Hand-over note, visit to the hillside growers' cooperative

They want a narrow four-track vineyard tractor with camera steering. It should keep itself between the vines while the driver watches the implement. Their people mow, mulch and spray all day, and tired steering costs them vines. The driver stays aboard and turns by hand at the row's end. The automatic steering must give way the moment the wheel is touched. In the row it should stay within 100 mm of the middle.

- Rows are 2 m apart, so 1.5 m wide at most. Turning circle over everything: 6 m.
- Their trailer takes 4 m and 2.9 t.
- Roll-over protection to the OECD code for narrow tractors. Height in work up to 2.6 m, but it must get into sheds with 2.0 m doors.
- Soil is soft after rain: no more than 50 kPa under any track without an implement. Slopes to 30%, ruts of 200 mm with all four tracks on the ground, 300 mm clear under the belly.
- At least 3.5 km/h in work and 15 km/h on the road.
- Rear hitch to ISO 730 category 1, lifting 2,100 kg at the link ends through 500 mm.
- Power take-off to ISO 500 type 1: 540 rpm, 30 kW, also while the tractor stands.
- Trailer on a 30 mm pin, 300 kg resting on it.
- Driver up to 120 kg. Air up to 40 °C, with dust and sulphur spray. 12 V supply.

They and the neighbouring cooperatives would take 150 a year. Factory cost should stay under 48,000 euros.

For whoever designs it: we are a mid-sized farm machinery maker with our own machining, cutting, forming, welding and paint. Foundries, forges, plastics and rubber moulders, gear cutters, heat treaters, electronics assemblers and the usual drive and hydraulics houses all deliver to us.

The designer's answer:

**Turning four tracks in six metres**

The headland is the tightest demand, so I start there. Skid steering needs no joint, but on a 1.55 m wheelbase it drags both pairs of tracks sideways: 0.7 × 23.5 kN × 0.775 m = 12.8 kNm of scrub, torn out of wet soil. Swinging the front track units like wheels fails on room. A unit reaches 489 mm from its axle and is 320 wide, so at 42° its inner corner comes 489 sin 42° + 160 cos 42° = 446 mm inward from a centre line at 497. That leaves 51 mm each side of the middle for an engine.

So the tractor bends in the middle, 42° each way. The axles then run at 775 / tan 21° = 2.02 m and the outermost track corner at 2.72 m, a circle of 5.44 m. The driver sits over the rear axle. A seat ahead of it would add about 600 mm of wheelbase, and the circle would grow to about 7 m.

Behind the steering joint, a sleeve lets the rear half roll ±15° against the front. Over 994 mm between track centres that follows 257 mm of rut.

Two 50/30 rams at 180 bar push and pull together with 35.3 + 22.6 kN. That makes 6.3 kNm straight ahead and 4.7 at full lock. The hardest case is a fully loaded rear pair scrubbing on the spot: 0.7 × 43.4 kN × 0.573 m / 4 = 4.4 kNm. That is close to the 4.7, and the 0.7 is a guess, so steering to full lock under the full load is to be tested. If the front half hung free on the joint, 14 kN × 0.775 m over king bushes 319 apart puts 34 kN on each, or 19 MPa on 45 × 40.

**What the soil feels**

Each track is 320 wide and stands on idlers 573 apart. With 60% of the mass and of a 120 kg driver on the front pair, that is 0.6 × 2,520 × 9.81 / 0.367 m² = 40 kPa. The idler toward the joint sits at 268 mm from its axle instead of 305, which keeps front and rear tracks 30 apart at full lock and full swing. Each frame swings ±8° about its axle, and a 44.45 pin ends the swing. With the rated load on one outer idler the pin takes 21.7 × 305 / 230 = 28.8 kN, and 28.8 kN × 29.5 mm / 8,620 mm³ = 99 MPa.

**Power across a joint that bends**

Four hydraulic wheel motors would pass the joint with hoses alone. The cost aim rules them out, with their large pump, so two universal-jointed shafts cross it: the lower to the rear axle, the upper to the take-off. They turn inside a drum of 3 mm guards.

At 2,050 rpm a 30 kW implement takes about 32 kW from the engine. Climbing 30% with a one-tonne mulcher takes another 17. A turbo three-cylinder of 64 kW gives at least 265 Nm there, which is 57 kW. A four would do it too, but adds a 104 mm cylinder to the nose.

Two gears meet both speeds. 18:42 teeth, a 13:41 bevel and a 6:1 final drive make 44:1 and 4.4 km/h at 2,300 rpm, or 3.9 at the take-off's 2,050; at 2,300, 38:22 makes 11:1 and 17.6 km/h. They are chosen at a standstill. A loaded rear track slips at 0.7 × 21.7 kN × 0.223 m = 3.4 kNm, inside the final drive's 4.

The take-off must run while the tractor stands, so its shaft comes straight from the crankshaft through the two hollow upper gears. Its own clutch and 3.8:1 reducer give 2,050 / 3.8 = 539 rpm.

**Lifting 2,100 kg behind a light nose**

The load asks most of the rock shaft with the lift arms level, about 10.3 kNm. The two 63 mm rams give 15 there, and 10.7 at the top, where 7.8 is needed. The lower links are 19 mm plate. At the lift rod's pin, 10.3 kN × 370 mm on 34,000 mm³ is 112 MPa. The rod's foot is a fork, because a ball on one side of the link would roll it.

This load leaves only about 200 kg on the front tracks. Iron side weights at the nose help, and the mass limit has room for them.

**Eyes that keep their aim**

The roll bar is the obvious mast for a camera, but it folds for the sheds, and the aim would go with it. The head therefore stands on a platform above the bull bar, about 1.3 m up, with nothing between it and the leaf walls. An ultrasonic row sensor stands beside it.

A proportional valve feeds the same rams as the steering wheel. Its coils are fed through a loop of stop button, seat switch, working-gear switch and a pressure switch that opens when the wheel turns; springs then centre the spool.

**What 150 a year pays for**

Axle cases and gear cases are sand-cast iron, each pattern serving front and rear, with a degree or more of draft and machined faces. Yoke, link, hitch and track frames are mostly laser-cut S355 plate in a few stock gauges, welded; the yoke's two plates are drilled after that, so that their holes line up. Gears are hobbed from 16MnCr5 and case-hardened; splined shafts are 42CrMo4. An injection mould for one hood a tractor would never pay, so the hood is vacuum-formed ABS and the front fenders are rotationally moulded HDPE. Small boxes are sintered nylon. Engine with reverser, final drives, tracks, rams and valves are bought.

**Building and reaching it**

Each axle case gets its differential, pinion, tubes and shafts, the front one also the gears and the engine. Then the halves meet at the king pins with the cardan shafts in place. Nose, tanks, steering kit, lift and driver's place follow, then tracks, bodywork, bull bar and camera. Hoses and cables cross above the upper king pin in slack loops. Only the shift cable starts inside the drum, and it leaves through a grommet in the wall. The battery comes down on its shelf with four bolts, and the hood opens 60°.

**Check against the brief**

- Width 1.31 m of 1.5, circle 5.44 m of 6, length 3.55 m of 4 with the links level: met.
- Mass: estimated at 2.4 t, while a sum of the pieces comes nearer 2.6, of 2.9 allowed. Met either way, to be weighed.
- Height 2.31 m of 2.6, folded 1.78 m of 2.0: met. Roll-over code: to be tested.
- Ground pressure 40 kPa, or 44 at the higher mass, of 50; ruts 257 mm for 200; clearance 365 mm at the tailpipe for 300: met.
- Slope: fully loaded it needs about 18 kN of the 59 that the working gear gives. But a 30% climb shifts more than the 200 kg that are left on the front tracks, so they would lift: missed with the full 2,100 kg. A removable nose weight must hold them down, on the road too; its size has to be worked out, and it costs length. It must come off without an implement and on the trailer, as it adds to ground pressure and mass. With a one-tonne mulcher, climbing and stability across the slope are to be tested.
- Speeds 4.4 km/h, or 3.9 with the take-off at 540 rpm, for 3.5, and 17.6 for 15: met.
- Lift 2,100 kg through 610 mm for 500: met by the sums above.
- Hitch category 1: balls and pins fit, but the lower links open to only about 540 mm between their balls, against the standard's 683. Missed; narrow implements couple, wide ones don't. The links must be cranked outward behind the tracks, to open 143 mm farther and a pin's length more, so that the balls slip on; how that twists their plate, and the stabilisers' room beside the tracks, have to be worked out. The load then hangs outside the lift rods' pull, so stouter rods and forks must keep the links from rolling.
- Take-off 539 rpm and 30 kW, also standing: met.
- Trailer pin: 30 mm passes the 33 hole, and 300 kg bends the drawbar's neck to 30 MPa, where even S235 yields at 225. Met.
- Driver: 1.2 kN on the front seat bolts bends the rails to 66 MPa, also below 225. Met.
- 12 V: battery, alternator, starter, valve coils and lamps are all made for it. Met.
- 100 mm in the row, and how fast the wheel takes over: to be tested. Giving way to a bare touch: missed, as the pressure switch needs 10 bar from a turning wheel. The rim must get a touch sensor that opens the same loop.
- 40 °C: the radiator is rated at 55 kW against about 45, a thin margin. To be tested, as are dust and spray.
- Cost: not costed; quotes and hours have to be added up against the 48,000 euros before release. Shafts instead of wheel motors, two gears, shared patterns and cheap tooling serve it.

Some weak spots stay open, to be settled before release. Gear 18 has no bearing of its own and rides in two splines, with little to spare when the tracks slip; the splines' wear and strength have to be worked out. The half shafts' hexagons have 0.10 mm of room, less than their likely scatter, so the sockets must be ordered wider. The engine must be ordered with a slotted dowel hole and a heat jacket, as the hood is close above the turbine; how hot its ABS gets is to be measured. Weight screws bear on cast skin, which must be spot-faced.

**A light nose and an open drum**

Two more are graver. The front is too light for road travel or steep climbs with the full rated load. The drum opens a slot of about 14 mm on one side at full lock, enough for a finger; its guards must be lengthened until they overlap there too, and their room at the other lock has to be worked out.

Nose weight, longer guards, cranked links with their stouter rods and forks, and the touch sensor aren't yet in the model that follows. All four hold up its release: the first two because someone could be hurt, the others because the growers asked for category 1 and for steering that yields to a touch.

design.py (build123d, millimetres) builds the pieces and their assembly, and ends with product, the parts list, where each made piece names the folder of its shop programs. Its other words: bodies: what moves as one, the first standing still; joins: how the copies of a body hold; joints: a tree, each at 0 in the pose drawn; stops: copies that meet at the end of a range; loops: pins that close a linkage; couples: gears, screws, belts and cables; cables: drawn only; order: each copy with the way it comes from, and how far; show: about six seconds of the product at work; carries: the load of its use; yearly: how many are made in a year; spec: the ratings, loads, sizes and flows of such a product; drives: what moves each axis; tools: tool points with their payload; tolerances: datums, sizes and fits that matter, by piece. Part 1 of 7:

FILE: design.py
"""A four-track, centre-steered vineyard tractor with a camera steering kit.

x runs to the driver's left, y to the rear, z up; the origin is on the ground under the front axle.
Plates are drawn on the tractor's own datum lines; round pieces stand on z = 0.
"""
import functools
import math
from contextlib import contextmanager

from build123d import *


# ---------------------------------------------------------------- sizes

# Stock plate
T1, T2, T3, T5, T6, T8, T10, T13, T16, T19 = 1.52, 1.9, 3.04, 4.76, 6.35, 7.94, 9.53, 12.7, 15.88, 19.05
PITCH = {3: 0.5, 4: 0.7, 5: 0.8, 6: 1, 8: 1.25, 10: 1.5, 12: 1.75, 16: 2, 20: 2.5}  # metric coarse
CLEAR = {3: 3.4, 4: 4.5, 5: 5.5, 6: 6.6, 8: 9, 10: 11, 12: 13.5, 16: 17.5, 20: 22}
CORE = {3: 2.5, 4: 3.3, 5: 4.2, 6: 5, 8: 6.8, 10: 8.5, 12: 10.2, 16: 14, 20: 17.5}
FINE = 1.5  # pitch of the oil ports
INSERT = {6: 8, 8: 12}  # lengths of the heat-set inserts

# Axes
WHEELBASE = 1550
PIVOT_Y = WHEELBASE / 2
AXLE_Z = 600
TRACK_X = 497
STEER, OSCILLATE, TRACK_SWING = 42, 15, 8  # degrees each way

# Tracks
TRACK_W, CARCASS, TREAD, HORN_W, TRACK_LINKS = 320, 26, 22, 24, 30
SPROCKET_R, SPROCKET_TEETH, TOOTH_H, HUB_PCD = 223, 16, 20, 90
IDLER_R, IDLER_Y, ROLLER_R, ROLLER_Y = 136, 305, 68, 70
INNER_IDLER_Y = 268  # toward the pivot: at full lock and full swing the front and rear tracks stay 30 apart
IDLER_Z = CARCASS + TREAD + IDLER_R - AXLE_Z
ROLLER_Z = CARCASS + TREAD + ROLLER_R - AXLE_Z
WHEEL_W, WHEEL_GAP, SPINDLE_D, CARTRIDGE_D = 60, 36, 25, 60
SNOUT_X, SWING_PIN_R, SWING_PIN_D, UPRIGHT_X, ARM_Z = 360, 230, 44.45, 380, -335

# Cases and gears, about the axle
CASE_X, CASE_Y, CASE_LOW, CASE_HIGH = 150, 130, -120, 240
SHAFT_RISE, MODULE, BACKLASH, HOB_TIP, FACE = 120, 4, 0.18, 0.2, 28
LOW_TEETH, HIGH_TEETH, BEVEL_TEETH, FINAL_RATIO = (18, 42), (38, 22), (13, 41), 6
TAKE_OFF_RATIO = -3.8  # 540 rpm at 2050 of the engine, clockwise from behind (ISO 500), whatever clutch, reverser and gears do
GEAR_CASE_L, GEAR_Y, GEAR_L, SHAFT_Y, SHAFT_D, SHIFT = 220, 154, 86, 122, 35, 66
GEAR_END = CASE_Y + GEAR_CASE_L
FORK_Z, RAIL_AT, RAIL_D = 2 + FACE, (86, 68), 15.875
END_BOLTS = [(s * 132, z) for s in (-1, 1) for z in (-90, 60, 210)]
DOWELS, DOWEL_D, DOWEL_L = [(132, -40), (-132, 160)], 12, 30  # they locate engine and gear case on the axle case
BULKHEAD_BOLTS = [(s * 80, z) for s in (-1, 1) for z in (-75, 195)]
LID_BOLTS = [(s * x, t * y) for x, y in ((135, 82), (70, 118)) for s in (-1, 1) for t in (-1, 1)]
TRUMPET_L, TRUMPET_PCD, SLEEVE_PCD, RING_PCD = 40, 210, 164, 110
DRIVE_D, DRIVE_PCD, DRIVE_BODY_D, DRIVE_BOSS_D = 256, 222, 208, 180  # a final drive over its lugs, its screws, its ring gear and its outer spigot
SLEEVE_L, SLEEVE_D, HUB_D, CARDAN_HALF = 190, 130, 177, 150
SEAT_90, SEAT_85, SEAT_80, SEAT_72, SEAT_68, SEAT_62, JOURNAL = 89.99, 84.98, 79.98, 71.99, 67.99, 61.98, 30.01  # bearing seats, M7 and k5
CARRIER_D, CARRIER_FLANGE, CARRIER_PCD, CARRIER_Y, PINION_SHIM, AXLE_SHIM = 100, 140, 122, 92, 0.91, 1
SPLINE_MODULE, SPLINE_PLAY, BIG_SPLINE, SMALL_SPLINE, LIVE_SPLINE, HOLLOW_SPLINE = 1, 0.05, 32, 27, 24, 42  # teeth at the shafts' ends
# Each pair of cases shares its gear oil, filled to 50 under the axle: the largest gear and the crown wheel dip 38. The hydraulics have a tank of their own
PORT_D, FILL_Z, OIL_LEVEL = 20, 185, -50
OIL_WAYS, OIL_WAY_D = [(-70, -70), (70, -70)], 25
CRANK_Z, FAN_Z, FAN_R = AXLE_Z + SHAFT_RISE, 815, 172
LID_Z = AXLE_Z + CASE_HIGH

# Steering pivot
YOKE_LOW, YOKE_HIGH, LINK_LOW, LINK_HIGH = 440, 822, 463, 780  # undersides of the four plates
KING_D, KING_JOURNAL, KING_PCD, BOSS_L = 50, 45, 76, 56
LINK_WEBS, STOP_R, STOP_D = (1036, 1130), 135, 38.1
NOSE_W, NOSE_L, STEER_STOP_R = 90, 160, 150  # the centre link's nose meets a pin at each lock
RAM_Z, RAM_FRONT, RAM_REAR = 764, (130, 402), (108, PIVOT_Y + 30)
STEER_RAM = dict(bore=50, rod=30, tube=60, closed=322, base_pin=25)
SENSOR_X, SENSOR_ARM, SENSOR_Z = 150, 90, 885

# Lift, in side view (y, z)
HITCH_Y = WHEELBASE + CASE_Y
LOWER_AT, ROCK_AT, TOP_LINK_AT = (1750, 455), (1765, 885), (1880, 890)
TOP_LINK_L, TOP_LINK_W, TOP_PIN_D, TOP_EYE_D, TOP_LINK_SWING = 620, 44, 19, 19.3, (-32, 65)  # ISO 730 category 1; degrees from level
LOWER_L, LOWER_PIN, ARM_L, ARM_RAM = 750, 380, 250, 135
LOWER_DROP, ARM_DROP, CRANK_LAG, LIFT = 19, 25, 20, 75  # degrees
LOWER_BAR_D, ROCK_BAR_D = 28.575, 44.45
LIFT_RAM_X, ARM_X, ROD_X, LOWER_X, HITCH_X = 160, 176, 196, 213, 245.5
STABILISER_X, STABILISER_PIN, OUTER_LUG_X = 295, 640, 312
CLEVIS_GAP, CLEVIS_W, CLEVIS_THROAT, CLEVIS_L, CLEVIS_NECK, CLEVIS_BORE, CLEVIS_PIN_D = 20, 40, 80, 100, 36, 22.5, 22  # the fork at a lift rod's foot
# ISO 730 ball joints: category 2 on the lower bar, category 1 at the implement
ROOT_BALL, HITCH_BALL = dict(d=56, w=45, bore=28.7, eye=68), dict(d=48, w=35, bore=22.4, eye=58)
LIFT_RAM = dict(bore=63, rod=30, tube=73, closed=345, base_pin=LOWER_BAR_D, vented=True)  # single-acting: the links sink by their load, and float

# Nose
RAIL_X = 283.5  # outer face of the engine rails
BUMPER_FRONT, BUMPER_REAR, BUMPER_X, BUMPER_LOW, BUMPER_STEP, BUMPER_TOP = -915, -670, 298, 443, 548, 592
BUMPER_BOLTS = [(s * 274, z) for s in (-1, 1) for z in (478, 524)]
TOW_Y, LUG_X, LUG_W = -950, 115, 28
ENGINE_FEET = [(y, z) for y in (-520, -280) for z in (540, 610)]
RADIATOR_BOLTS = [(-655, 660), (-640, 770)]
GRILLE_FOOT, GRILLE_LEAN, GRILLE_R, GRILLE_SIDE = (-864, 594), 10, 112, 60
MESH_D, MESH_PITCH = 12, 19
GRILLE_SCREWS = (120, 400)
HOOD_Z, HOOD_WALL, HOOD_RIM, GLUE_LINE = 1040, 4, 8, 0.1
# Holes in the hood's frame, by diameter: the middle pair locates the shell, the others let it grow 3 each way
HOOD_FIXINGS = {10.5: [(-300, -60), (300, -60)], 14: [(-300, -450), (300, -450), (-300, 420), (300, 420), (0, -730)]}
DECK_Z = HOOD_Z - T5
PANEL_LOW, PANEL_SCREWS, TAB_Z = 868, [(-545, 900), (-240, 900), (500, 900), (500, 1005)], 1005
HOOD_HINGE, HOOD_HINGE_X, HOOD_OPEN, LATCH_AT, LATCH_HOLE = (590, 1022), 262, 60, (-545, TAB_Z), 8.5
STRUT_HEAD, STRUT_FOOT, STRUT_L, STRUT_STROKE = (185, TAB_Z), (460, 895), 485, 200
FUSE_AT, FUSE_EARS = (-610, 935), 62  # on the left rail
ISOLATOR_AT, ISOLATOR_EARS = (-625, 950), 42  # on the right rail
COWL_Y, COWL_BOLTS = 540, [(-45, 515), (45, 515)]
HOOD_X, HOOD_SKIRT, SPINE_H, SPINE_RAMP = 321, 14, 5, 18
# Arches from rim to rim, like a pram's: y of the feet; y and height of the crown; fullness; half width of the raised spine
HOOD_ARCHES = [(-480, -796, -HOOD_SKIRT, 3.8, 72), (-470, -791, 10, 3.7, 74), (-455, -779, 35, 3.55, 78), (-435, -754, 59, 3.4, 84), (-405, -714, 80, 3.25, 92),
               (-365, -654, 99, 3.1, 103), (-315, -572, 116, 3, 116), (-250, -465, 131, 2.9, 130), (-170, -335, 143, 2.85, 143), (-80, -185, 152, 2.8, 154),
               (15, -25, 158, 2.8, 162), (105, 130, 161, 2.8, 167), (185, 270, 161, 2.9, 170), (250, 385, 159, 3.05, 170), (295, 465, 152, 3.3, 170),
               (325, 519, 134, 3.6, 170), (345, 549, 101, 4, 170), (358, 563, 60, 4.5, 170), (366, 569, 20, 5, 170), (372, 572, -HOOD_SKIRT, 5.4, 170)]
# The left fender: points (x, z) round its section at each y
FENDER_X, FENDER_Y, FENDER_END, FENDER_WALL = 334, -250, 340, 6
LAMP_AT, LAMP_D, BLINKER_AT, BLINKER_D = (414, 968), 122, (507, 1013), 60
FENDER_BOLTS, FLAP_SCREWS = [(-150, 1000), (250, 1005)], [(380 + 85 * k, 984) for k in range(3)]
STAY_BOLTS, STAY_FOOT_BOLTS = [(380, 1012), (550, 1012)], [(200, 826), (230, 798)]
FENDER_ROWS = {
    -250: [(343, 985), (351, 1030), (385, 1057), (440, 1063), (500, 1055), (540, 1034), (546, 1000), (524, 948), (478, 899), (425, 880), (378, 887), (349, 927)],
    -200: [(331, 990), (337, 1040), (375, 1070), (440, 1076), (510, 1065), (568, 1041), (571, 1010), (532, 958), (480, 906), (425, 888), (374, 892), (338, 932)],
    -100: [(326, 1000), (332, 1045), (372, 1076), (450, 1082), (530, 1066), (602, 1044), (608, 1019), (560, 990), (490, 945), (430, 924), (372, 924), (334, 952)],
    40: [(326, 1005), (332, 1045), (372, 1074), (455, 1080), (540, 1063), (612, 1043), (618, 1019), (570, 1000), (500, 984), (435, 970), (372, 962), (334, 975)],
    200: [(326, 1002), (332, 1035), (372, 1058), (455, 1064), (540, 1051), (608, 1035), (614, 1011), (570, 995), (500, 987), (435, 980), (372, 973), (334, 979)],
    340: [(326, 1002), (333, 1026), (372, 1040), (455, 1044), (540, 1038), (596, 1027), (602, 1005), (565, 993), (500, 989), (435, 986), (372, 982), (335, 984)]}
GUARD_LOOP = [(338, 985), (376, 868), (470, 880), (536, 940), (560, 1040), (430, 1082), (364, 1066)]
GUARD_RIM = [(348, 900, 60), (443, 900, 60), (592, 1058, 32), (348, 1030, 60)]  # corners and their radii
WIRE_D, GUARD_R, GUARD_PROUD, GUARD_BARS = 5, 30, 30, [922 + 22 * k for k in range(6)]
GUARD_Y, GUARD_TABS = FENDER_Y - T2 - WIRE_D / 2, [((497, 937), -48), ((463, 1046), 72)]

# Bull bar
TUBE_D, TUBE_WALL, TUBE_R, HOOP_DOWN_R, HOOP_CORNER = 44.45, 3, (130, 138, 118), 67, 299
BAR_TOP, BAR_STEP, BAR_LEAN, BAR_X = (-912, 1003), 176, 10, 316
INNER_X, OUTER_X, FOOT_Z = 36, 183, 601
POST_FOOT, POST_LEAN, POST_L, POST_IN, CHEEK_X, CAP_Z, HOOP_LEG_Y = (-866, 630), 34, 268, 287.5, 338.5, 856, -657
CHEEK_BOLTS, PIVOT_BOLT = [(-610, 832), (-420, 832)], (-782, 568)
WEIGHT_L, WEIGHT_H, WEIGHT_W, WEIGHT_BOLT, WEIGHT_STEP = 330, 94, 164, 36, 43
WEIGHTS = [(-650 + WEIGHT_STEP * k, 582 + (WEIGHT_H + 1) * k) for k in range(3)]

# Camera kit
PLATFORM_Z, PLATFORM_X, PLATFORM_Y, POST_X, POST_D = 1091, 150, (-900, -803), 126, 31.75
POST_Y = BAR_TOP[0] + (TUBE_D + POST_D) / 2
MAST_X, MAST_Y, MAST_W, MAST_H, MAST_HOLES = -22, -846, 40, 96, (17, 85)
TILT_AT, TILT = (MAST_X, -838, 1242), 8
HEAD_W, HEAD_H, HEAD_D, HEAD_R, HEAD_RISE, HEAD_FRONT, HEAD_LIP = 192, 62, 72, 18, 60, -44, 9
RING_X, RING_D, LENS_X, LENS_D = 61, 42, 22, 28
HEAD_SCREWS, BASE_SCREWS = [(s * 86, t * 13) for s in (-1, 1) for t in (-1, 1)], [(s * 40, -8) for s in (-1, 1)]
SHIELD_SCREWS, HEAD_CABLES, CLAMP_DROP, CLAMP_OFFSET = [(-45, -12), (45, -12)], [(-46, 16), (46, 16)], -14, 9
CAMERA_BOARD, BOARD_HOLES = (150, 44), [(s * 40, t * 17) for s in (-1, 1) for t in (-1, 1)]
CAMERA_SOCKETS = {"supply": (-54, -13), "steering module": (56, -13), "vision supply": (-22, -14), "vision data": (22, -14),
                  "left lamp": (-54, 14), "right lamp": (54, 14)}
VISION, VISION_BASE, VISION_SCREWS = (42, 40, 15), 3.4, [(s * 27, t * 14) for s in (-1, 1) for t in (-1, 1)]
SONAR_Y, SONAR_Z = -850, 1153
VALVE_AT, VALVE_BLOCK, VALVE_BOLTS = (0, 430), (110, 70, 56), [(-44, -24), (44, 24)]
VALVE_SCREWS = [(x, t * y) for x, y in ((-21.5, 15.5), (19, 16.25)) for t in (-1, 1)]  # ISO 4401-03-02, about the line through P and T
VALVE_PORTS = {"A": (-1, 0, 8.8), "B": (1, 0, 8.7), "P": (0, -1, 10.4), "T": (0, 1, 10.4)}
MODULE_AT, MODULE_BOX, MODULE_BOARD = (-175, 945), (140, 110, 40), (100, 80)
MODULE_HOLES = [(s * 45, t * 35) for s in (-1, 1) for t in (-1, 1)]
MODULE_SOCKETS = {"supply": (-32, -31), "camera": (-13, -32), "row sensor": (4, -32), "angle sensor": (18, -32), "valve": (42, -18), "safety loop": (42, 0),
                  "terminal": (42, 18)}  # in the order of their glands
TANK, TANK_Y, STRAPS_Y = (440, 440, 240), 115, (20, 210)  # 40 litres

# Driver's place
ROPS_X, ROPS_Y, ROPS_TUBE, ROPS_WALL, ROPS_R, ROPS_TOP = 455, 1850, 63.5, 6.35, 230, 2275  # the hoop stands behind the driver's head
ROPS_FOOT, FOLD_Z, LOCK_Z, HOOP_FOOT = 1005, 1730, 1654, 1630
ROPS_BEAM_Y, ROPS_BEAM_W, ROPS_BEAM_H, ROPS_BEAM_L, HINGE_L = 1547, 101.6, 50.8, 640, 140
ROPS_ARM_Z, ROPS_ARM_H = 1080, 127  # an arm at each side reaches back from the cheeks to the leg
PLATE_AT, PLATE_SIZE, CLAMP_Z, WORK_LAMP_AT = (-440, 1933), (255, 130), 1368, (502, 2066)
SEAT_Z, SEAT_BOLTS = 930, [(s * 190, y) for s in (-1, 1) for y in (1410, 1650)]
WING_X, WING_W, WING_Z, WING_BOLT = 470, 350, 950, (130, 978)
WHEEL_AT, COLUMN_LEAN, COLUMN_L, WHEEL_D = (0, 1160, 1228), 20, 230, 380
DASH_FRONT, DASH_BOLTS, DASH_SCREWS = 985, [(-90, 872), (90, 872)], [(s * 128, t * 48) for s in (-1, 1) for t in (-1, 1)]
TERMINAL_AT, TERMINAL, TERMINAL_TURN, TERMINAL_KNUCKLE = (-268, 1012, 1398), (190, 196, 44), 14, (-303, 1358)
TERMINAL_POST_X, TERMINAL_POST_BOLTS = -250, (962, 995)
JOYSTICK_AT = (-345, 1400)
WING_SEAT_X, WING_SEAT_SCREWS = 107, (-24, 24)  # a rear fender has a pair of holes in its middle and one toward each edge
LEG_GUARD_BOLTS = [(1130, 562), (1340, 562)]
FOOTBOARD_X, PEDAL_Y, PEDAL_BOLTS, PEDAL_THROW = 250, 1040, (-40, 40), 30

X, Y, Z = Vector(1, 0, 0), Vector(0, 1, 0), Vector(0, 0, 1)
SUB, SIDES = Mode.SUBTRACT, (-1, 1)


# ---------------------------------------------------------------- drawing helpers

def polar(r, degrees, about=(0, 0)):
    return about[0] + r * math.cos(math.radians(degrees)), about[1] + r * math.sin(math.radians(degrees))


def ring_of(pcd, count, start=0):
    return [polar(pcd / 2, start + 360 * k / count) for k in range(count)]


def tan(degrees):
    return math.tan(math.radians(degrees))


def toward(at, way, x=None):
    """The place whose z points along way, with its y upward where it can be."""
    way = Vector(way).normalized()
    return Plane(Vector(at), x or (Z.cross(way) if abs(way.Z) < 0.999 else X), way).location


def rounded(*corners):
    """A face through corners (x, y) or (x, y, radius)."""
    points, ends = [Vector(*c[:2]) for c in corners], []
    for k, corner in enumerate(corners):
        here, r = points[k], corner[2] if len(corner) > 2 else 0
        a, b = (points[k - 1] - here).normalized(), (points[(k + 1) % len(points)] - here).normalized()
        half = math.radians(a.get_angle(b)) / 2
        back = r / math.tan(half)
        ends.append((here + a * back, here + (a + b).normalized() * (r / math.sin(half) - r) if r else None, here + b * back))
    edges = [Edge.make_three_point_arc(*e) for e in ends if e[1] is not None]
    edges += [Edge.make_line(a[2], b[0]) for a, b in zip(ends, ends[1:] + ends[:1]) if (a[2] - b[0]).length > 1e-6]
    face = Face(Wire(edges))
    return face if face.normal_at().Z > 0 else -face


def tangents(circles):
    """For a band round circles (x, y, r), anticlockwise: the outward direction of each straight, in degrees."""
    pairs = zip(circles, circles[1:] + circles[:1])
    return [math.degrees(math.atan2(b[1] - a[1], b[0] - a[0]) - math.acos((a[2] - b[2]) / math.dist(a[:2], b[:2]))) for a, b in pairs]


def band(*circles):
    """The face inside a band round circles (x, y, r), anticlockwise."""
    out, edges = tangents(circles), []
    for k, a in enumerate(circles):
        b, wrap = circles[(k + 1) % len(circles)], (out[k] - out[k - 1]) % 360
        edges.append(Edge.make_three_point_arc(*(polar(a[2], out[k - 1] + wrap * f, a) for f in (0, 0.5, 1))))
        edges.append(Edge.make_line(polar(a[2], out[k], a), polar(b[2], out[k], b)))
    return Face(Wire(edges))


def both_ways(*half):
    """The corners of an outline's right half, and their mirror images."""
    return [*half, *((-c[0], *c[1:]) for c in half[::-1])]


def holes(d, *spots):
    with Locations(*spots):
        Circle(d / 2, mode=SUB)


def arc_slot(r, middle, swing, width):
    SlotArc(Edge.make_three_point_arc(*(polar(r, middle + s * swing) for s in (-1, 0, 1))), width, mode=SUB)


def rod(d, a, b, mode=Mode.ADD):
    add(Solid.make_cylinder(d / 2, (Vector(b) - Vector(a)).length, Plane(a, z_dir=Vector(b) - Vector(a))), mode=mode)


def block(x, y, z, r=0, along=None, mode=Mode.ADD):
    """A box over three ranges; r rounds all its edges, or those along one axis."""
    box = Solid.make_box(*(abs(b - a) for a, b in (x, y, z)), Plane((min(x), min(y), min(z))))
    add(box.fillet(r, box.edges().filter_by(along) if along else box.edges()) if r else box, mode=mode)


def spun(*points):
    """The solid turned from points (r, z)."""
    return Solid.revolve(Face(Wire.make_polygon([(r, 0, z) for r, z in points])), 360, Axis.Z)


def tap_drill(d, depth, fine=False):
    """The diameter and the depth of the hole under a blind thread."""
    return (d - FINE, depth + 3 * FINE) if fine else (CORE[d], depth + 3 * PITCH[d])


def bore(d, depth, way, *spots):
    """Plain holes from spots on a face that looks along way."""
    add([toward(at, way) * spun((0, 1), (d / 2, 1), (d / 2, -depth), (0, -depth)) for at in spots], mode=SUB)


def tap(d, depth, way, *spots, fine=False):
    """Blind threads, with the tap drill's run-out and point."""
    core, deep = tap_drill(d, depth, fine)
    tool = spun((0, 1), (d / 2, 1), (d / 2, -depth), (core / 2, -depth), (core / 2, -deep), (0, -deep - core / 2 / tan(59)))
    add([toward(at, way) * tool for at in spots], mode=SUB)


def contour(steps, edge, inside=False):
    """Points (r, z) along steps (diameter, end), from z = 0, with each free edge broken."""
    points, z, way = [], 0, 1 if inside else -1
    for k, (d, end) in enumerate(steps):
        for at, other, into in ((z, steps[k - 1][0] if k else None, 1), (end, steps[k + 1][0] if k + 1 < len(steps) else None, -1)):
            free = edge and (other is None or (other - d) * way > 2 * edge)
            points += [(d / 2 + way * edge, at), (d / 2, at + into * edge)][::into] if free else [(d / 2, at)]
        z = end
    return points


def turned(outside, inside=(), edge=0.5):
    length = outside[-1][1]
    return spun(*contour(outside, edge), *(contour(inside, edge, True)[::-1] if inside else [(0, length), (0, 0)]))


def lathe_piece(profile):
    with BuildPart() as piece:
        add(turned(*profile))
    return piece.part


def fold_section(path, t, r):
    """The section of sheet t thick that lies left of path, bent to the inside radius r."""
    points = [Vector(p) for p in path]
    left = [Z.cross(b - a).normalized() for a, b in zip(points, points[1:])]
    near, far = [], []
    for p, a, b in zip(points, left[:1] + left, left + left[-1:]):
        turn, q = a.cross(b).Z, p + (a + b) * (t / (1 + a.dot(b)))
        radii = (0, 0) if abs(turn) < 1e-9 else (r + t, r) if turn > 0 else (r, r + t)
        near.append((p.X, p.Y, radii[0]))
        far.append((q.X, q.Y, radii[1]))
    return rounded(*near, *far[::-1])


def fold(form, z0, z1):
    add(Solid.extrude(Pos(0, 0, z0) * fold_section(*form), Z * (z1 - z0)))


def flat(face, t, *drilled):
    """A cut plate: its outline, and holes as (diameter, spot, spot, ...)."""
    with BuildPart() as piece:
        with BuildSketch():
            add(face)
            for d, *spots in drilled:
                holes(d, *spots)
        extrude(amount=t)
    return piece.part


def oblong(x0, x1, y0, y1, r=2):
    return rounded((x0, y0, r), (x1, y0, r), (x1, y1, r), (x0, y1, r))


def bar(d, length, wall=0):
    with BuildPart() as piece:
        with BuildSketch():
            Circle(d / 2)
            if wall:
                Circle(d / 2 - wall, mode=SUB)
        extrude(amount=length)
    return piece.part


def bent_path(path, radii):
    """A line along corner points, with a radius at each bend."""
    points, edges = [Vector(p) for p in path], []
    start = points[0]
    for a, b, c, r in zip(points, points[1:], points[2:], radii):
        u, v = (a - b).normalized(), (c - b).normalized()
        half = math.radians(u.get_angle(v)) / 2
        back = r / math.tan(half)
        edges += [Edge.make_line(start, b + u * back), Edge.make_three_point_arc(b + u * back, b + (u + v).normalized() * (r / math.sin(half) - r), b + v * back)]
        start = b + v * back
    return Wire([*edges, Edge.make_line(start, points[-1])])


def bent(path, radii, d, wall=0):
    """Round tube or wire."""
    with BuildPart() as piece:
        with BuildSketch(Plane(Vector(path[0]), z_dir=Vector(path[1]) - Vector(path[0]))):
            Circle(d / 2)
            if wall:
                Circle(d / 2 - wall, mode=SUB)
        sweep(path=bent_path(path, radii))
    return piece.part


def loop(points):
    return Wire([Edge.make_spline(points, periodic=True, parameters=list(range(len(points) + 1)))])


def way_along(line, k):
    """The direction of a row of points at its k-th."""
    return sum(((b - a).normalized() / (b - a).length for a, b in zip(line[max(k - 1, 0):], line[max(k - 1, 0) + 1:k + 2])), Vector())

# ---------------------------------------------------------------- cases, shafts and gears

def drafted(face, z0, z1, degrees):
    return Solid.extrude_taper(Pos(0, 0, z0) * face, Z * (z1 - z0), degrees) if z1 > z0 else \
        Solid.extrude_taper(Pos(0, 0, z0) * -face, Z * (z1 - z0), degrees)


CASE_PARTING, STOCK, LEAD_IN = 60, 3, 7
TUBE_BOLTS, FIXTURE_HOLES, DRAINS = ring_of(TRUMPET_PCD, 6), ring_of(44, 4, 45), [(-75, 0), (75, 0)]
CARRIER_BOLTS, DOWEL_SEAT, DOWEL_FIT, DOWEL_DEPTH = ring_of(CARRIER_PCD, 6), DOWEL_D - 0.02, DOWEL_D + 0.03, DOWEL_L / 2 + 3
DOWEL_POSITION = 0.05  # the zone of the dowel holes between axle case and gear case, each pair reamed in one set-up


def axle_case_outside():
    plan = oblong(-CASE_X - 6, CASE_X + 6, -CASE_Y - 6, CASE_Y + 6, 22)
    low = drafted(plan, CASE_PARTING, CASE_LOW, 1)
    return low.fillet(12, low.edges().group_by(Axis.Z)[0]) + drafted(plan, CASE_PARTING, CASE_HIGH + STOCK, 1)


def axle_case_room():
    room = drafted(oblong(-122, 122, -108, 108, 34), CASE_HIGH + 40, CASE_LOW + 18, 1)
    return room.fillet(10, room.edges().group_by(Axis.Z)[0])


def make_axle_case():
    open_thread = spun((0, 1), (CLEAR[12] / 2, 1), (CLEAR[12] / 2, -LEAD_IN), (6, -LEAD_IN - 0.75 / tan(59)), (6, -44), (0, -44))
    dowel_hole = spun((0, 1), (DOWEL_SEAT / 2, 1), (DOWEL_SEAT / 2, -DOWEL_DEPTH), (0, -DOWEL_DEPTH - DOWEL_SEAT / 2 / tan(59)))
    with BuildPart() as case:
        add(axle_case_outside())
        add(axle_case_room(), mode=SUB)
        block((-CASE_X, CASE_X), (-CASE_Y, CASE_Y), (CASE_LOW - 1, CASE_HIGH), mode=Mode.INTERSECT)
        bore(CARRIER_D, 34, Y, (0, CASE_Y, 0))
        tap(8, 17, Y, *[(x, CASE_Y, z) for x, z in CARRIER_BOLTS])
        for s in SIDES:
            bore(SEAT_90, 20, Y * s, (0, s * CASE_Y, SHAFT_RISE))  # seat for a 6210 bearing
            bore(80, 34, Y * s, (0, s * CASE_Y, SHAFT_RISE))
            add([toward((x, s * CASE_Y, z), Y * s) * dowel_hole for x, z in DOWELS], mode=SUB)
            tap(16, 24, Y * s, *[(x, s * CASE_Y, z) for x, z in END_BOLTS])
            bore(100, 40, X * s, (s * CASE_X, 0, 0))
            bore(PORT_D, 34, X * s, (s * CASE_X, 0, FILL_Z))
            tap(12, 28, X * s, *[(s * CASE_X, y, z) for y, z in TUBE_BOLTS if abs(z) < 1])
            add([toward((s * CASE_X, y, z), X * s) * open_thread for y, z in TUBE_BOLTS if abs(z) > 1], mode=SUB)
        bore(PORT_D, 19, -Z, *[(x, y, CASE_LOW) for x, y in DRAINS])
        bore(CLEAR[6], 30, -Y, *[(x, -CASE_Y, z) for x, z in FIXTURE_HOLES])  # closed by the engine or the hitch plate
        bore(16, 34, Y, (-RAIL_AT[0], CASE_Y, RAIL_AT[1]))
        bore(OIL_WAY_D, 38, Y, *[(x, CASE_Y, z) for x, z in OIL_WAYS])
        tap(12, 22, Z, *[(x, y, CASE_HIGH) for x, y in LID_BOLTS])
    return case.part


GEAR_FLANGE, GEAR_WALL, RAIL_SEAL = 22, 22, (24, 6)  # the seal's groove is 1 wider than the seal
LEVEL_PORT = (113, OIL_LEVEL, GEAR_CASE_L / 2)
SLEEVE_SCREWS, GEAR_DOWELS = ring_of(SLEEVE_PCD, 8, 22.5), [(-x, y) for x, y in DOWELS]
PIN_D, PIN_L, SLEEVE_PIN, RING_PIN = 8, 20, (SLEEVE_PCD / 2, 0), (RING_PCD / 2, 0)  # one dowel clocks the sleeve on the case, and one the thrust ring on the sleeve
PIN_SEAT, PIN_FIT, PIN_DEPTH = PIN_D - 0.02, PIN_D + 0.02, PIN_L / 2 + 3


def pin_seat(at):
    add(Pos(at) * spun((0, 1), (PIN_SEAT / 2, 1), (PIN_SEAT / 2, -PIN_DEPTH), (0, -PIN_DEPTH - PIN_SEAT / 2 / tan(59))), mode=SUB)


def gear_case_outside():
    flange = drafted(oblong(-CASE_X, CASE_X, CASE_LOW, CASE_HIGH, 20), -STOCK, GEAR_FLANGE, 1.5)
    case = flange + drafted(oblong(-115, 115, -113, 233, 45), 0, GEAR_CASE_L + STOCK, 1)
    return case.fillet(3, case.faces().filter_by(Plane.XY).sort_by(Axis.Z)[1].inner_wires()[0].edges())


def gear_case_room():
    room = drafted(oblong(-103, 103, -101, 221, 34), -40, GEAR_CASE_L - GEAR_WALL, 1)
    return room.fillet(5, room.edges().group_by(Axis.Z)[-1])


def make_gear_case():
    with BuildPart() as case:
        add(gear_case_outside())
        add(gear_case_room(), mode=SUB)
        block((-200, 200), (-200, 300), (0, GEAR_CASE_L), mode=Mode.INTERSECT)
        bore(SEAT_72, GEAR_WALL + 1, Z, (0, 0, GEAR_CASE_L), (0, SHAFT_RISE, GEAR_CASE_L))  # seats for 6306 bearings
        bore(CLEAR[16], GEAR_FLANGE + 1, -Z, *[(x, y, 0) for x, y in END_BOLTS])
        bore(DOWEL_FIT, GEAR_FLANGE + 1, -Z, *[(x, y, 0) for x, y in GEAR_DOWELS])
        bore(16, GEAR_WALL + 6, Z, *[(x, y, GEAR_CASE_L) for x, y in (*BULKHEAD_BOLTS, *SLEEVE_SCREWS, RAIL_AT)])
        bore(*RAIL_SEAL, Z, (*RAIL_AT, GEAR_CASE_L))
        pin_seat((*SLEEVE_PIN, GEAR_CASE_L))
        bore(PORT_D, 15, X, LEVEL_PORT)
    return case.part


TRUMPET_NOSE, CUP_SEAT, TUBE_GRIP = 78, 20.75 + AXLE_SHIM, 25
TUBE_SPIGOT, TUBE_COUNTERBORE = 99.97, 20  # a sliding fit in the case; DIN 974-1 for M12 cap screws
DRIVE_BOLTS = ring_of(DRIVE_PCD, 6, 30)


def make_axle_tube():
    r, spigot = DRIVE_D / 2, TUBE_SPIGOT / 2
    outside = [(spigot - 1, -TRUMPET_NOSE), (spigot, 1 - TRUMPET_NOSE), (spigot, 0), (r, 0), (r, TRUMPET_L - 1), (r - 1, TRUMPET_L)]
    inside = [(45.5, TRUMPET_L), (45, TRUMPET_L - 0.5), (45, TRUMPET_L - 8), (30, TRUMPET_L - 8), (30, 25 - TRUMPET_NOSE), (38, 25 - TRUMPET_NOSE),
              (38, CUP_SEAT - TRUMPET_NOSE), (SEAT_85 / 2, CUP_SEAT - TRUMPET_NOSE), (SEAT_85 / 2, 0.5 - TRUMPET_NOSE), (43, -TRUMPET_NOSE)]  # seat for a 30209 bearing and its shim
    with BuildPart() as tube:
        add(spun(*outside, *inside))
        bore(CLEAR[12], TRUMPET_L + 1, Z, *[(x, y, TRUMPET_L) for x, y in TUBE_BOLTS])
        bore(TUBE_COUNTERBORE, TRUMPET_L - TUBE_GRIP, Z, *[(x, y, TRUMPET_L) for x, y in TUBE_BOLTS])
        bore(16, TRUMPET_L + 1, Z, *[(x, y, TRUMPET_L) for x, y in DRIVE_BOLTS])
    return tube.part


# Two 32010 taper roller bearings stand back to back in the carrier, against the rib between their cups
CONE_W, CONE_GAP = 20, 8
CARRIER_L = 2 * CONE_W + CONE_GAP
CARRIER = ([(CARRIER_D - 0.03, CASE_Y + PINION_SHIM - CARRIER_Y), (CARRIER_FLANGE, CARRIER_L)], [(SEAT_80, CONE_W), (72, CONE_W + CONE_GAP), (SEAT_80, CARRIER_L)], 0.5)
PINION_SPACER = ([(60, CONE_GAP)], [(50.1, CONE_GAP)], 0.3)


def make_pinion_carrier():
    with BuildPart() as carrier:
        add(turned(*CARRIER))
        bore(CLEAR[8], 12, Z, *[(x, y, CARRIER_L) for x, y in CARRIER_BOLTS])
    return carrier.part


def make_pinion_spacer():  # its length is chosen to set the bearings' preload
    return lathe_piece(PINION_SPACER)


def make_pinion_shim():  # its thickness is chosen to set the pinion's depth
    return flat(Face(Wire.make_circle(CARRIER_FLANGE / 2)), PINION_SHIM, (CARRIER_D + 0.6, (0, 0)), (CLEAR[8], *CARRIER_BOLTS))


HALF_SHAFT_AF, HALF_SHAFT_L = 31.75, 190


def make_half_shaft():
    with BuildPart() as shaft:
        with BuildSketch():
            RegularPolygon(HALF_SHAFT_AF / 2, 6, major_radius=False)
        extrude(amount=HALF_SHAFT_L)
    return shaft.part


def half_tooth(teeth, module, backlash, r):
    """Degrees from a tooth's middle to its involute flank, at radius r."""
    pitch, angle, involute = module * teeth / 2, math.radians(20), lambda a: math.tan(a) - a
    return math.degrees((math.pi * module / 2 - backlash) / (2 * pitch) + involute(angle) - involute(math.acos(min(pitch * math.cos(angle) / r, 1))))


def teeth_outline(teeth, module, backlash):
    """Involute flanks, on the root curve that the hob's rounded tip leaves."""
    pitch, step, hob_r = module * teeth / 2, 360 / teeth, HOB_TIP * module
    tip, root, half = pitch + module, pitch - 1.25 * module, functools.partial(half_tooth, teeth, module, backlash)
    sunk, land = pitch - root - hob_r, (math.pi * module / 2 + backlash) / 2 - (pitch - root) * tan(20) - hob_r * tan(35)

    def root_curve(degrees):
        rolled = sunk / tan(degrees)
        x, y = polar(hob_r, -degrees, (rolled, pitch - sunk))
        return math.hypot(x, y), step / 2 - math.degrees(math.atan2(x, y) - (rolled - land) / pitch)

    start, edges = root_curve(20)[0], []
    flank = [(r, half(r)) for r in (start + (tip - start) * f for f in (0, 0.1, 0.3, 0.6, 1))]
    foot = [*map(root_curve, (90, 60, 40, 28)), flank[0]]
    for at in (k * step for k in range(teeth)):
        edges += [Edge.make_spline([Vector(polar(r, at + s * a)) for r, a in curve]) for s in SIDES for curve in (foot, flank)]
        edges.append(Edge.make_three_point_arc(*(polar(tip, at + s * half(tip)) for s in (-1, 0, 1))))
        edges.append(Edge.make_three_point_arc(*(polar(root, at + a) for a in (foot[0][1], step / 2, step - foot[0][1]))))
    return Wire(edges)


def hob(teeth, z0, z1, module=MODULE, backlash=BACKLASH):
    gaps = Face(Wire.make_circle(module * (teeth + 2) / 2 + 0.01), [teeth_outline(teeth, module, backlash)])
    extrude(Pos(0, 0, z0) * gaps, z1 - z0, Z, mode=SUB)


SOCKET_L, SHOULDER = GEAR_Y - SHAFT_Y, GEAR_Y + 2 * GEAR_L - SHAFT_Y
RUN_OUT = 11  # a neck under each spline's root, for the hob
SPLINES = [(BIG_SPLINE, 0, SOCKET_L), (SMALL_SPLINE, SHOULDER + 19 + RUN_OUT, SHOULDER + 79)]
BIG_TIP, BIG_NECK, SMALL_TIP, SMALL_NECK = (SPLINE_MODULE * (teeth + f) for teeth, _, _ in SPLINES for f in (2, -2.7))
SHAFT_STEPS = [(BIG_TIP, SOCKET_L), (BIG_NECK, SOCKET_L + RUN_OUT), (SHAFT_D - 0.05, SHOULDER), (JOURNAL, SHOULDER + 19), (SMALL_NECK, SPLINES[1][1]), (SMALL_TIP, SPLINES[1][2])]
MAIN_SHAFT, SEAL_LAND = (SHAFT_STEPS, SPLINES), 6  # the input shaft's journal is longer by the land of its seal
INPUT_SHAFT = ([(d, end + SEAL_LAND * (k in (3, 4))) for k, (d, end) in enumerate(SHAFT_STEPS)], [SPLINES[0], (SMALL_SPLINE, SPLINES[1][1] + SEAL_LAND, SPLINES[1][2])])
KEY = dict(w=10, h=8, length=140, z=122, floor=12.5)  # DIN 6885 A
# The live shaft runs from the crankshaft through the two upper gears to the take-off's cardan; Gear 38 turns on it in a 6206 bearing
LIVE_BORE, LIVE_SPACER = 33, 2
LIVE_SEAT = SHOULDER - LIVE_SPACER - 16
LIVE_SHAFT = ([(SPLINE_MODULE * (LIVE_SPLINE + 2), SOCKET_L), (SPLINE_MODULE * (LIVE_SPLINE - 2.7), SOCKET_L + RUN_OUT + 4), (LIVE_BORE - 1, LIVE_SEAT), *INPUT_SHAFT[0][3:]],
              [(LIVE_SPLINE, 0, SOCKET_L), INPUT_SHAFT[1][1]])


def splined_shaft(steps, splines, keyway=False):
    with BuildPart() as shaft:
        add(turned(steps, (), 1))
        if keyway:
            with BuildSketch(Plane((KEY["floor"], 0, KEY["z"]), Z, X)):
                SlotOverall(KEY["length"], KEY["w"])
            extrude(amount=10, mode=SUB)
        for spline in splines:
            hob(*spline, SPLINE_MODULE, SPLINE_PLAY)
    return shaft.part


def make_input_shaft():  # of the take-off, in the rear gear case
    return splined_shaft(*INPUT_SHAFT)


def make_live_shaft():
    return splined_shaft(*LIVE_SHAFT)


def make_main_shaft():
    return splined_shaft(*MAIN_SHAFT, keyway=True)


def tip_d(teeth):
    return MODULE * (teeth + 2)


def spline_corners(teeth):
    flank = [(r, half_tooth(teeth, SPLINE_MODULE, -2 * SPLINE_PLAY, r)) for r in (SPLINE_MODULE * (teeth / 2 + f) for f in (-0.7, 0, 1.1))]
    return [polar(r, 360 * k / teeth + s * a) for k in range(teeth) for s in SIDES for r, a in flank[::-s]]


def splined_socket(teeth=BIG_SPLINE, z0=SHAFT_Y, z1=GEAR_Y):
    add(Solid.extrude(Face(Wire.make_polygon([(x, y, z0) for x, y in spline_corners(teeth)])), Z * (z1 - z0)), mode=SUB)


POINTING, POINTING_IN = 5.8, 2  # a 90 degree cutter runs so deep into each gap's end, to so far inside the pitch circle


def point_teeth(teeth, z, way):
    """Points the ends that slide into mesh, on the face at z that looks along way times z."""
    start, run, rim = MODULE * teeth / 2 - POINTING_IN, POINTING_IN + MODULE + 2, POINTING + 0.3
    vee = Solid.extrude(Face(Wire.make_polygon([(0, 0, -POINTING), (0, rim, 0.3), (0, -rim, 0.3)])), X * run)
    cutter = vee + Solid.revolve(Face(Wire.make_polygon([(0, 0, -POINTING), (0, rim, 0.3), (0, 0, 0.3)])), 180, Axis.Z)
    for half in (0, 1):
        add([Rot(0, 0, 360 * (k + 0.5) / teeth) * Pos(start, 0, z) * Rot(90 - 90 * way, 0, 0) * cutter for k in range(half, teeth, 2)], mode=SUB)


# Gear 18 is hollow. Its front spline sits in the reverser's output, and its rear one drives Gear 38
HOLLOW_TIP, HOLLOW_NECK, HOLLOW_BORE = (SPLINE_MODULE * (HOLLOW_SPLINE + f) for f in (2, -2.7, -1.6))
NOSE_IN, HOLLOW_GRIP, GEAR_18_L = 54, 28, 136
GEAR_18_RIM = NOSE_IN + 2
GEAR_18 = ([(HOLLOW_TIP, HOLLOW_GRIP), (HOLLOW_NECK, NOSE_IN), (52, GEAR_18_RIM), (tip_d(LOW_TEETH[0]), GEAR_18_RIM + FACE), (52, GEAR_18_RIM + FACE + 2),
            (HOLLOW_NECK, GEAR_18_L - HOLLOW_GRIP), (HOLLOW_TIP, GEAR_18_L)], [(LIVE_BORE, GEAR_18_L)], 0.5)
GEAR_18_SPLINES = [(HOLLOW_SPLINE, z, z + HOLLOW_GRIP) for z in (0, GEAR_18_L - HOLLOW_GRIP)]
GEAR_38_Y, GEAR_38_SOCKET = SHAFT_Y + SHOULDER - LIVE_SPACER, 50
GEAR_38_L = GEAR_38_Y - GEAR_Y - FACE - 4.2
GEAR_38 = ([(tip_d(HIGH_TEETH[0]), FACE), (58, GEAR_38_L)], [(SEAT_62, 16), (46, GEAR_38_L - GEAR_38_SOCKET), (HOLLOW_BORE, GEAR_38_L)], 0.5)

KEYWAY_W, KEYWAY_TO = KEY["w"] + 0.08, 20.8  # D10, to slide on the key
CLUSTER_L, FORK_PLAY = 2 * GEAR_L - SHIFT, 0.5  # the hob runs out between the two rims
CLUSTER_RIMS = [(LOW_TEETH[1], 2), (HIGH_TEETH[1], CLUSTER_L - 2 - FACE)]
CLUSTER = ([(44, 2), (tip_d(LOW_TEETH[1]), FORK_Z), (58, FORK_Z + T13 + FORK_PLAY), (76, CLUSTER_RIMS[1][1]), (tip_d(HIGH_TEETH[1]), CLUSTER_L - 2), (44, CLUSTER_L)],
           [(SHAFT_D, CLUSTER_L)], 0.5)
WEB_HOLES = {"Gear 38": ring_of(96, 2), "Sliding gear": ring_of(124, 2, 90)}  # a large wheel is held by these while its teeth are pointed

POINTED = {"Gear 18": [(LOW_TEETH[0], GEAR_18_RIM + FACE, 1)], "Gear 38": [(HIGH_TEETH[0], FACE, 1)], "Sliding gear": [(LOW_TEETH[1], 2, -1), (HIGH_TEETH[1], CLUSTER_L - 2, 1)]}


def gear(name, blank, rims):
    add(turned(*blank))
    for teeth, z in rims:
        hob(teeth, z, z + FACE)
    for ends in POINTED[name]:
        point_teeth(*ends)
    for x, y in WEB_HOLES.get(name, []):
        rod(CLEAR[6], (x, y, 0), (x, y, rims[0][1] + FACE), SUB)


def make_gear_18():
    with BuildPart() as wheel:
        gear("Gear 18", GEAR_18, [(LOW_TEETH[0], GEAR_18_RIM)])
        for spline in GEAR_18_SPLINES:
            hob(*spline, SPLINE_MODULE, SPLINE_PLAY)
    return wheel.part


def make_gear_38():
    with BuildPart() as wheel:
        gear("Gear 38", GEAR_38, [(HIGH_TEETH[0], 0)])
        splined_socket(HOLLOW_SPLINE, GEAR_38_L - GEAR_38_SOCKET, GEAR_38_L)
    return wheel.part


def make_sliding_gear():
    with BuildPart() as wheel:
        gear("Sliding gear", CLUSTER, CLUSTER_RIMS)
        block((0, KEYWAY_TO), (-KEYWAY_W / 2, KEYWAY_W / 2), (0, CLUSTER_L), mode=SUB)
    return wheel.part


SHIFT_RAIL_L = 390


def make_shift_rail():
    with BuildPart() as rail:
        add(bar(RAIL_D, SHIFT_RAIL_L))
        bore(6.6, RAIL_D + 1, X, (RAIL_D / 2, 0, SHIFT_RAIL_L - 12))  # for the shift cable's clevis
    return rail.part


def make_shift_fork():
    reach = math.hypot(*RAIL_AT)
    with BuildPart() as fork:
        with BuildSketch():
            add(band((0, 0, 46), (reach, 0, 12.5)))
            add(band((-60, 0, 29.5), (0, 0, 29.5)), mode=SUB)
            add(oblong(-80, -10, -60, 60, 0), mode=SUB)
            holes(16.1, (reach, 0))
        extrude(amount=T13)
    return fork.part


SLEEVE_SPIGOT, SLEEVE_COLLAR = 5, 18  # the collar keeps the pivot's bush off the screws' heads
RING_PILOT = 3  # so far the 6210 bearing stands out of the sleeve, and centres the thrust ring
SLEEVE = ([(SEAT_72 - 0.05, SLEEVE_SPIGOT), (190, SLEEVE_SPIGOT + 20), (139, SLEEVE_SPIGOT + 20 + SLEEVE_COLLAR), (SLEEVE_D - 0.1, SLEEVE_SPIGOT + SLEEVE_L)],
          [(60, 100), (78, SLEEVE_SPIGOT + SLEEVE_L + RING_PILOT - 20), (SEAT_90, SLEEVE_SPIGOT + SLEEVE_L)], 1)


def make_pivot_sleeve():
    top = SLEEVE_SPIGOT + 20
    with BuildPart() as sleeve:
        add(turned(*SLEEVE))
        bore(CLEAR[16], 21, Z, *[(x, y, top) for x, y in SLEEVE_SCREWS])
        bore(PIN_FIT, 21, Z, (*SLEEVE_PIN, top))
        tap(10, 22, Z, *[(x, y, SLEEVE_SPIGOT + SLEEVE_L) for x, y in ring_of(RING_PCD, 6, 30)])
        pin_seat((*RING_PIN, SLEEVE_SPIGOT + SLEEVE_L))
    return sleeve.part


RING_BOLTS, RING_BORE = ring_of(RING_PCD, 6, 30), 56
# Bores from the bearing's side (diameter, depth): the pilot, a relief that clears the inner ring, and the seat of a 50 x 72 x 8 shaft seal
RING_STEPS = [(90.03, RING_PILOT), (78, RING_PILOT + 2), (72, RING_PILOT + 10)]


def thrust_ring_outline():
    """Its ear holds the 6008 bearing that steadies the take-off's cardan shaft."""
    return band((0, 0, 85), (0, SHAFT_RISE, 47))


def make_thrust_ring():
    with BuildPart() as ring:
        add(flat(thrust_ring_outline(), T16, (RING_BORE, (0, 0)), (SEAT_68, (0, SHAFT_RISE)), (CLEAR[10], *RING_BOLTS), (PIN_FIT, RING_PIN)))
        for d, depth in RING_STEPS:
            bore(d, depth, -Z, (0, 0, 0))
    return ring.part


PIVOT_BUSH, GREASE_Z = ([(168, 4), (145.09, 28)], [(SLEEVE_D + 0.25, 28)], 0.5), 11


def make_pivot_bush():
    with BuildPart() as bush:
        add(turned(*PIVOT_BUSH))
        bore(4, 9, -Y, (0, -PIVOT_BUSH[0][1][0] / 2, GREASE_Z))
    return bush.part


def greased(blank, nipple):
    """A round piece, tapped for a grease nipple at (radius, degrees, z, wall)."""
    with BuildPart() as piece:
        add(blank)
        bore(6, nipple[3] + 1, turn_of(nipple), nipple_seat(nipple))
    return piece.part


def turn_of(nipple):
    return Vector(polar(1, nipple[1]))


def nipple_seat(nipple):
    return turn_of(nipple) * nipple[0] + Z * nipple[2]


def make_front_lid():
    straps = [(s * (TANK[0] / 2 + 22), y) for s in SIDES for y in STRAPS_Y]
    return flat(oblong(-262, 262, -CASE_Y, 340, 20), T8, (CLEAR[12], *LID_BOLTS), (8, *straps), (CLEAR[8], *OIL_TANK_BOLTS))


def make_heat_shield():  # between the exhaust pipe and the fuel tank
    return flat(rounded((-245, 0), (-100, 0), (-100, 260, 15), (-245, 260, 15)), T3)


def make_rear_lid():
    return flat(oblong(-CASE_X, CASE_X, -CASE_Y, CASE_Y, 12), T19, (CLEAR[12], *LID_BOLTS))


# ---------------------------------------------------------------- track units

def make_sprocket():
    step = 360 / SPROCKET_TEETH
    with BuildPart() as sprocket:
        with BuildSketch():
            Circle(SPROCKET_R)
            with PolarLocations(0, SPROCKET_TEETH):
                add(rounded((SPROCKET_R - 6, -19), (SPROCKET_R + TOOTH_H, -9, 5), (SPROCKET_R + TOOTH_H, 9, 5), (SPROCKET_R - 6, 19)))
            holes(78, *ring_of(280, SPROCKET_TEETH // 2, step / 2))
            holes(CLEAR[16], *ring_of(HUB_PCD, 6))
            holes(40.3, (0, 0))
        extrude(amount=T19)
    return sprocket.part


IDLER_WEB = [(IDLER_R - 13, 0), (IDLER_R - 16, 22, 6), (42, 22, 6), (36, 0)]  # the recess on each face, as cast


def idler_recess():
    return Solid.revolve(Plane.XZ * rounded((IDLER_R - 12, -6), *IDLER_WEB[1:3], (34.5, -6)), 360, Axis.Z)


def make_idler_wheel():
    with BuildPart() as wheel:
        add(turned([(2 * IDLER_R, WHEEL_W)], [(SPINDLE_D + 0.05, WHEEL_W)], 1))
        add([idler_recess(), Pos(0, 0, WHEEL_W) * Rot(180, 0, 0) * idler_recess()], mode=SUB)
    return wheel.part


ROLLER = ([(2 * ROLLER_R, WHEEL_W)], [(SPINDLE_D + 0.05, WHEEL_W)], 1)


def make_track_roller():
    return lathe_piece(ROLLER)


TENSION, SLACKEN = 12, 30  # the outer idler's slot, outward and inward; run in, it gives 43 of slack to lift the horns over
TENSION_Y = IDLER_Y - 92
HORN_H = 22
BEAM_DROP = ROLLER_R - HORN_H - 4  # the beam passes over the track's guide horns, which bear on the wheels only


def make_track_beam():
    with BuildPart() as beam:
        with BuildSketch():
            add(band((-INNER_IDLER_Y, IDLER_Z, 55), (-ROLLER_Y, ROLLER_Z, BEAM_DROP), (ROLLER_Y, ROLLER_Z, BEAM_DROP), (IDLER_Y + TENSION, IDLER_Z, 55),
                     (75, ARM_Z + 22, 30), (-75, ARM_Z + 22, 30)))
            holes(CARTRIDGE_D + 0.3, (-INNER_IDLER_Y, IDLER_Z), (-ROLLER_Y, ROLLER_Z), (ROLLER_Y, ROLLER_Z))
            with Locations((IDLER_Y + (TENSION - SLACKEN) / 2, IDLER_Z)):
                SlotCenterToCenter(TENSION + SLACKEN, CARTRIDGE_D + 0.3, mode=SUB)
        extrude(amount=T19)
    return beam.part


def make_tension_block():
    return flat(oblong(0, 26, -18, 18, 1), T19, (12, (14, 0)))


def make_track_upright():
    with BuildPart() as upright:
        with BuildSketch():
            add(band((-75, ARM_Z - 25, 30), (75, ARM_Z - 25, 30), (0, 0, 118)))
            holes(HUB_D + 0.1, (0, 0))
            arc_slot(SWING_PIN_R, 270, TRACK_SWING, SWING_PIN_D + 0.4)
        extrude(amount=T19)
    return upright.part


def make_swing_plate():
    """It sits on the final drive's spigot, under the drive's six screws, and carries the pin that ends the track frame's swing"""
    return flat(band((0, 0, DRIVE_D / 2 + 4), (0, -SWING_PIN_R, 48)), T19, (DRIVE_BOSS_D + 0.4, (0, 0)), (CLEAR[16], *DRIVE_BOLTS), (SWING_PIN_D + 0.3, (0, -SWING_PIN_R)))


SWING_PIN_L = UPRIGHT_X - SNOUT_X + 2 * T19 + 4


def make_swing_pin():
    return bar(SWING_PIN_D, SWING_PIN_L)


RIB_Y = HUB_D / 2 + 1.5


def make_track_rib():
    return flat(rounded((0, -365), (56, -365, 8), (56, -130, 40), (14, 20, 5), (0, 20)), T13)


TRACK_ARM = dict(type="box", w=152.4, h=76.2, wall=6.35, r=12)
TRACK_ARM_L = TRACK_X - T19 / 2 - UPRIGHT_X - T19


def box_tube(section, length):
    with BuildPart() as tube:
        with BuildSketch():
            RectangleRounded(section["w"], section["h"], section["r"])
            RectangleRounded(section["w"] - 2 * section["wall"], section["h"] - 2 * section["wall"], section["r"] - section["wall"], mode=SUB)
        extrude(amount=length)
    return tube.part


def make_track_arm():
    return box_tube(TRACK_ARM, TRACK_ARM_L)


TRACK_HUB, HUB_NIPPLE = ([(HUB_D, 52)], [(145, 52)], 1), (HUB_D / 2, 0, GREASE_Z - 4, 16)


def make_track_hub():
    return greased(turned(*TRACK_HUB), HUB_NIPPLE)


# ---------------------------------------------------------------- steering pivot

def bulkhead(outline, *drilled):
    """A plate on the gear case's end face, drawn about the lower shaft; the upper one passes through a notch."""
    opening = Face(Wire.make_circle(95.5)) + band((0, 0, 24), (0, SHAFT_RISE, 24))
    return flat(outline - opening, T19, (CLEAR[16], *BULKHEAD_BOLTS), *drilled)


def make_front_bulkhead():
    return bulkhead(oblong(-165, 165, YOKE_LOW - AXLE_Z, YOKE_HIGH + T19 - AXLE_Z, 6), (17, RAIL_AT))


YOKE_ROOT = GEAR_END + T19
KING_SCREWS = [(x, PIVOT_Y + y) for x, y in ring_of(KING_PCD, 4, 45)]
STEER_STOP_ANGLE = STEER + math.degrees(math.asin((NOSE_W + STOP_D) / 2 / STEER_STOP_R))
STEER_STOPS = [polar(STEER_STOP_R, s * STEER_STOP_ANGLE - 90, (0, PIVOT_Y)) for s in SIDES]
ANGLE_SENSOR_SCREWS = [(SENSOR_X + s * 27, PIVOT_Y) for s in SIDES]


def yoke_outline():
    return rounded(*both_ways((150, YOKE_ROOT), (150, YOKE_ROOT + 90, 40), (52, PIVOT_Y + 56, 50)))


def make_lower_yoke_plate(king_hole=KING_D):
    key_holes = [(s * RAM_FRONT[0], RAM_FRONT[1]) for s in SIDES]  # a straight key reaches the rams' pins
    middle = (0, STEER_STOPS[0][1], 62)
    ears = band((*STEER_STOPS[0], 36), middle, (*STEER_STOPS[1], 36), middle)
    return flat(yoke_outline() + ears, T19, (king_hole, (0, PIVOT_Y)), (10, *KING_SCREWS), (20, *key_holes), (STOP_D + 0.3, *STEER_STOPS))


def make_upper_yoke_plate(king_hole=KING_D):
    with BuildPart() as plate:
        with BuildSketch():
            add(yoke_outline())
            add(oblong(0, SENSOR_X + 42, PIVOT_Y - 30, PIVOT_Y + 26, 12))
            holes(king_hole, (0, PIVOT_Y))
            holes(10, *KING_SCREWS)
            holes(8, *COWL_BOLTS, *[(VALVE_AT[0] + x, VALVE_AT[1] + y) for x, y in VALVE_BOLTS])
            holes(5, *ANGLE_SENSOR_SCREWS)
        extrude(amount=T19)
    return plate.part
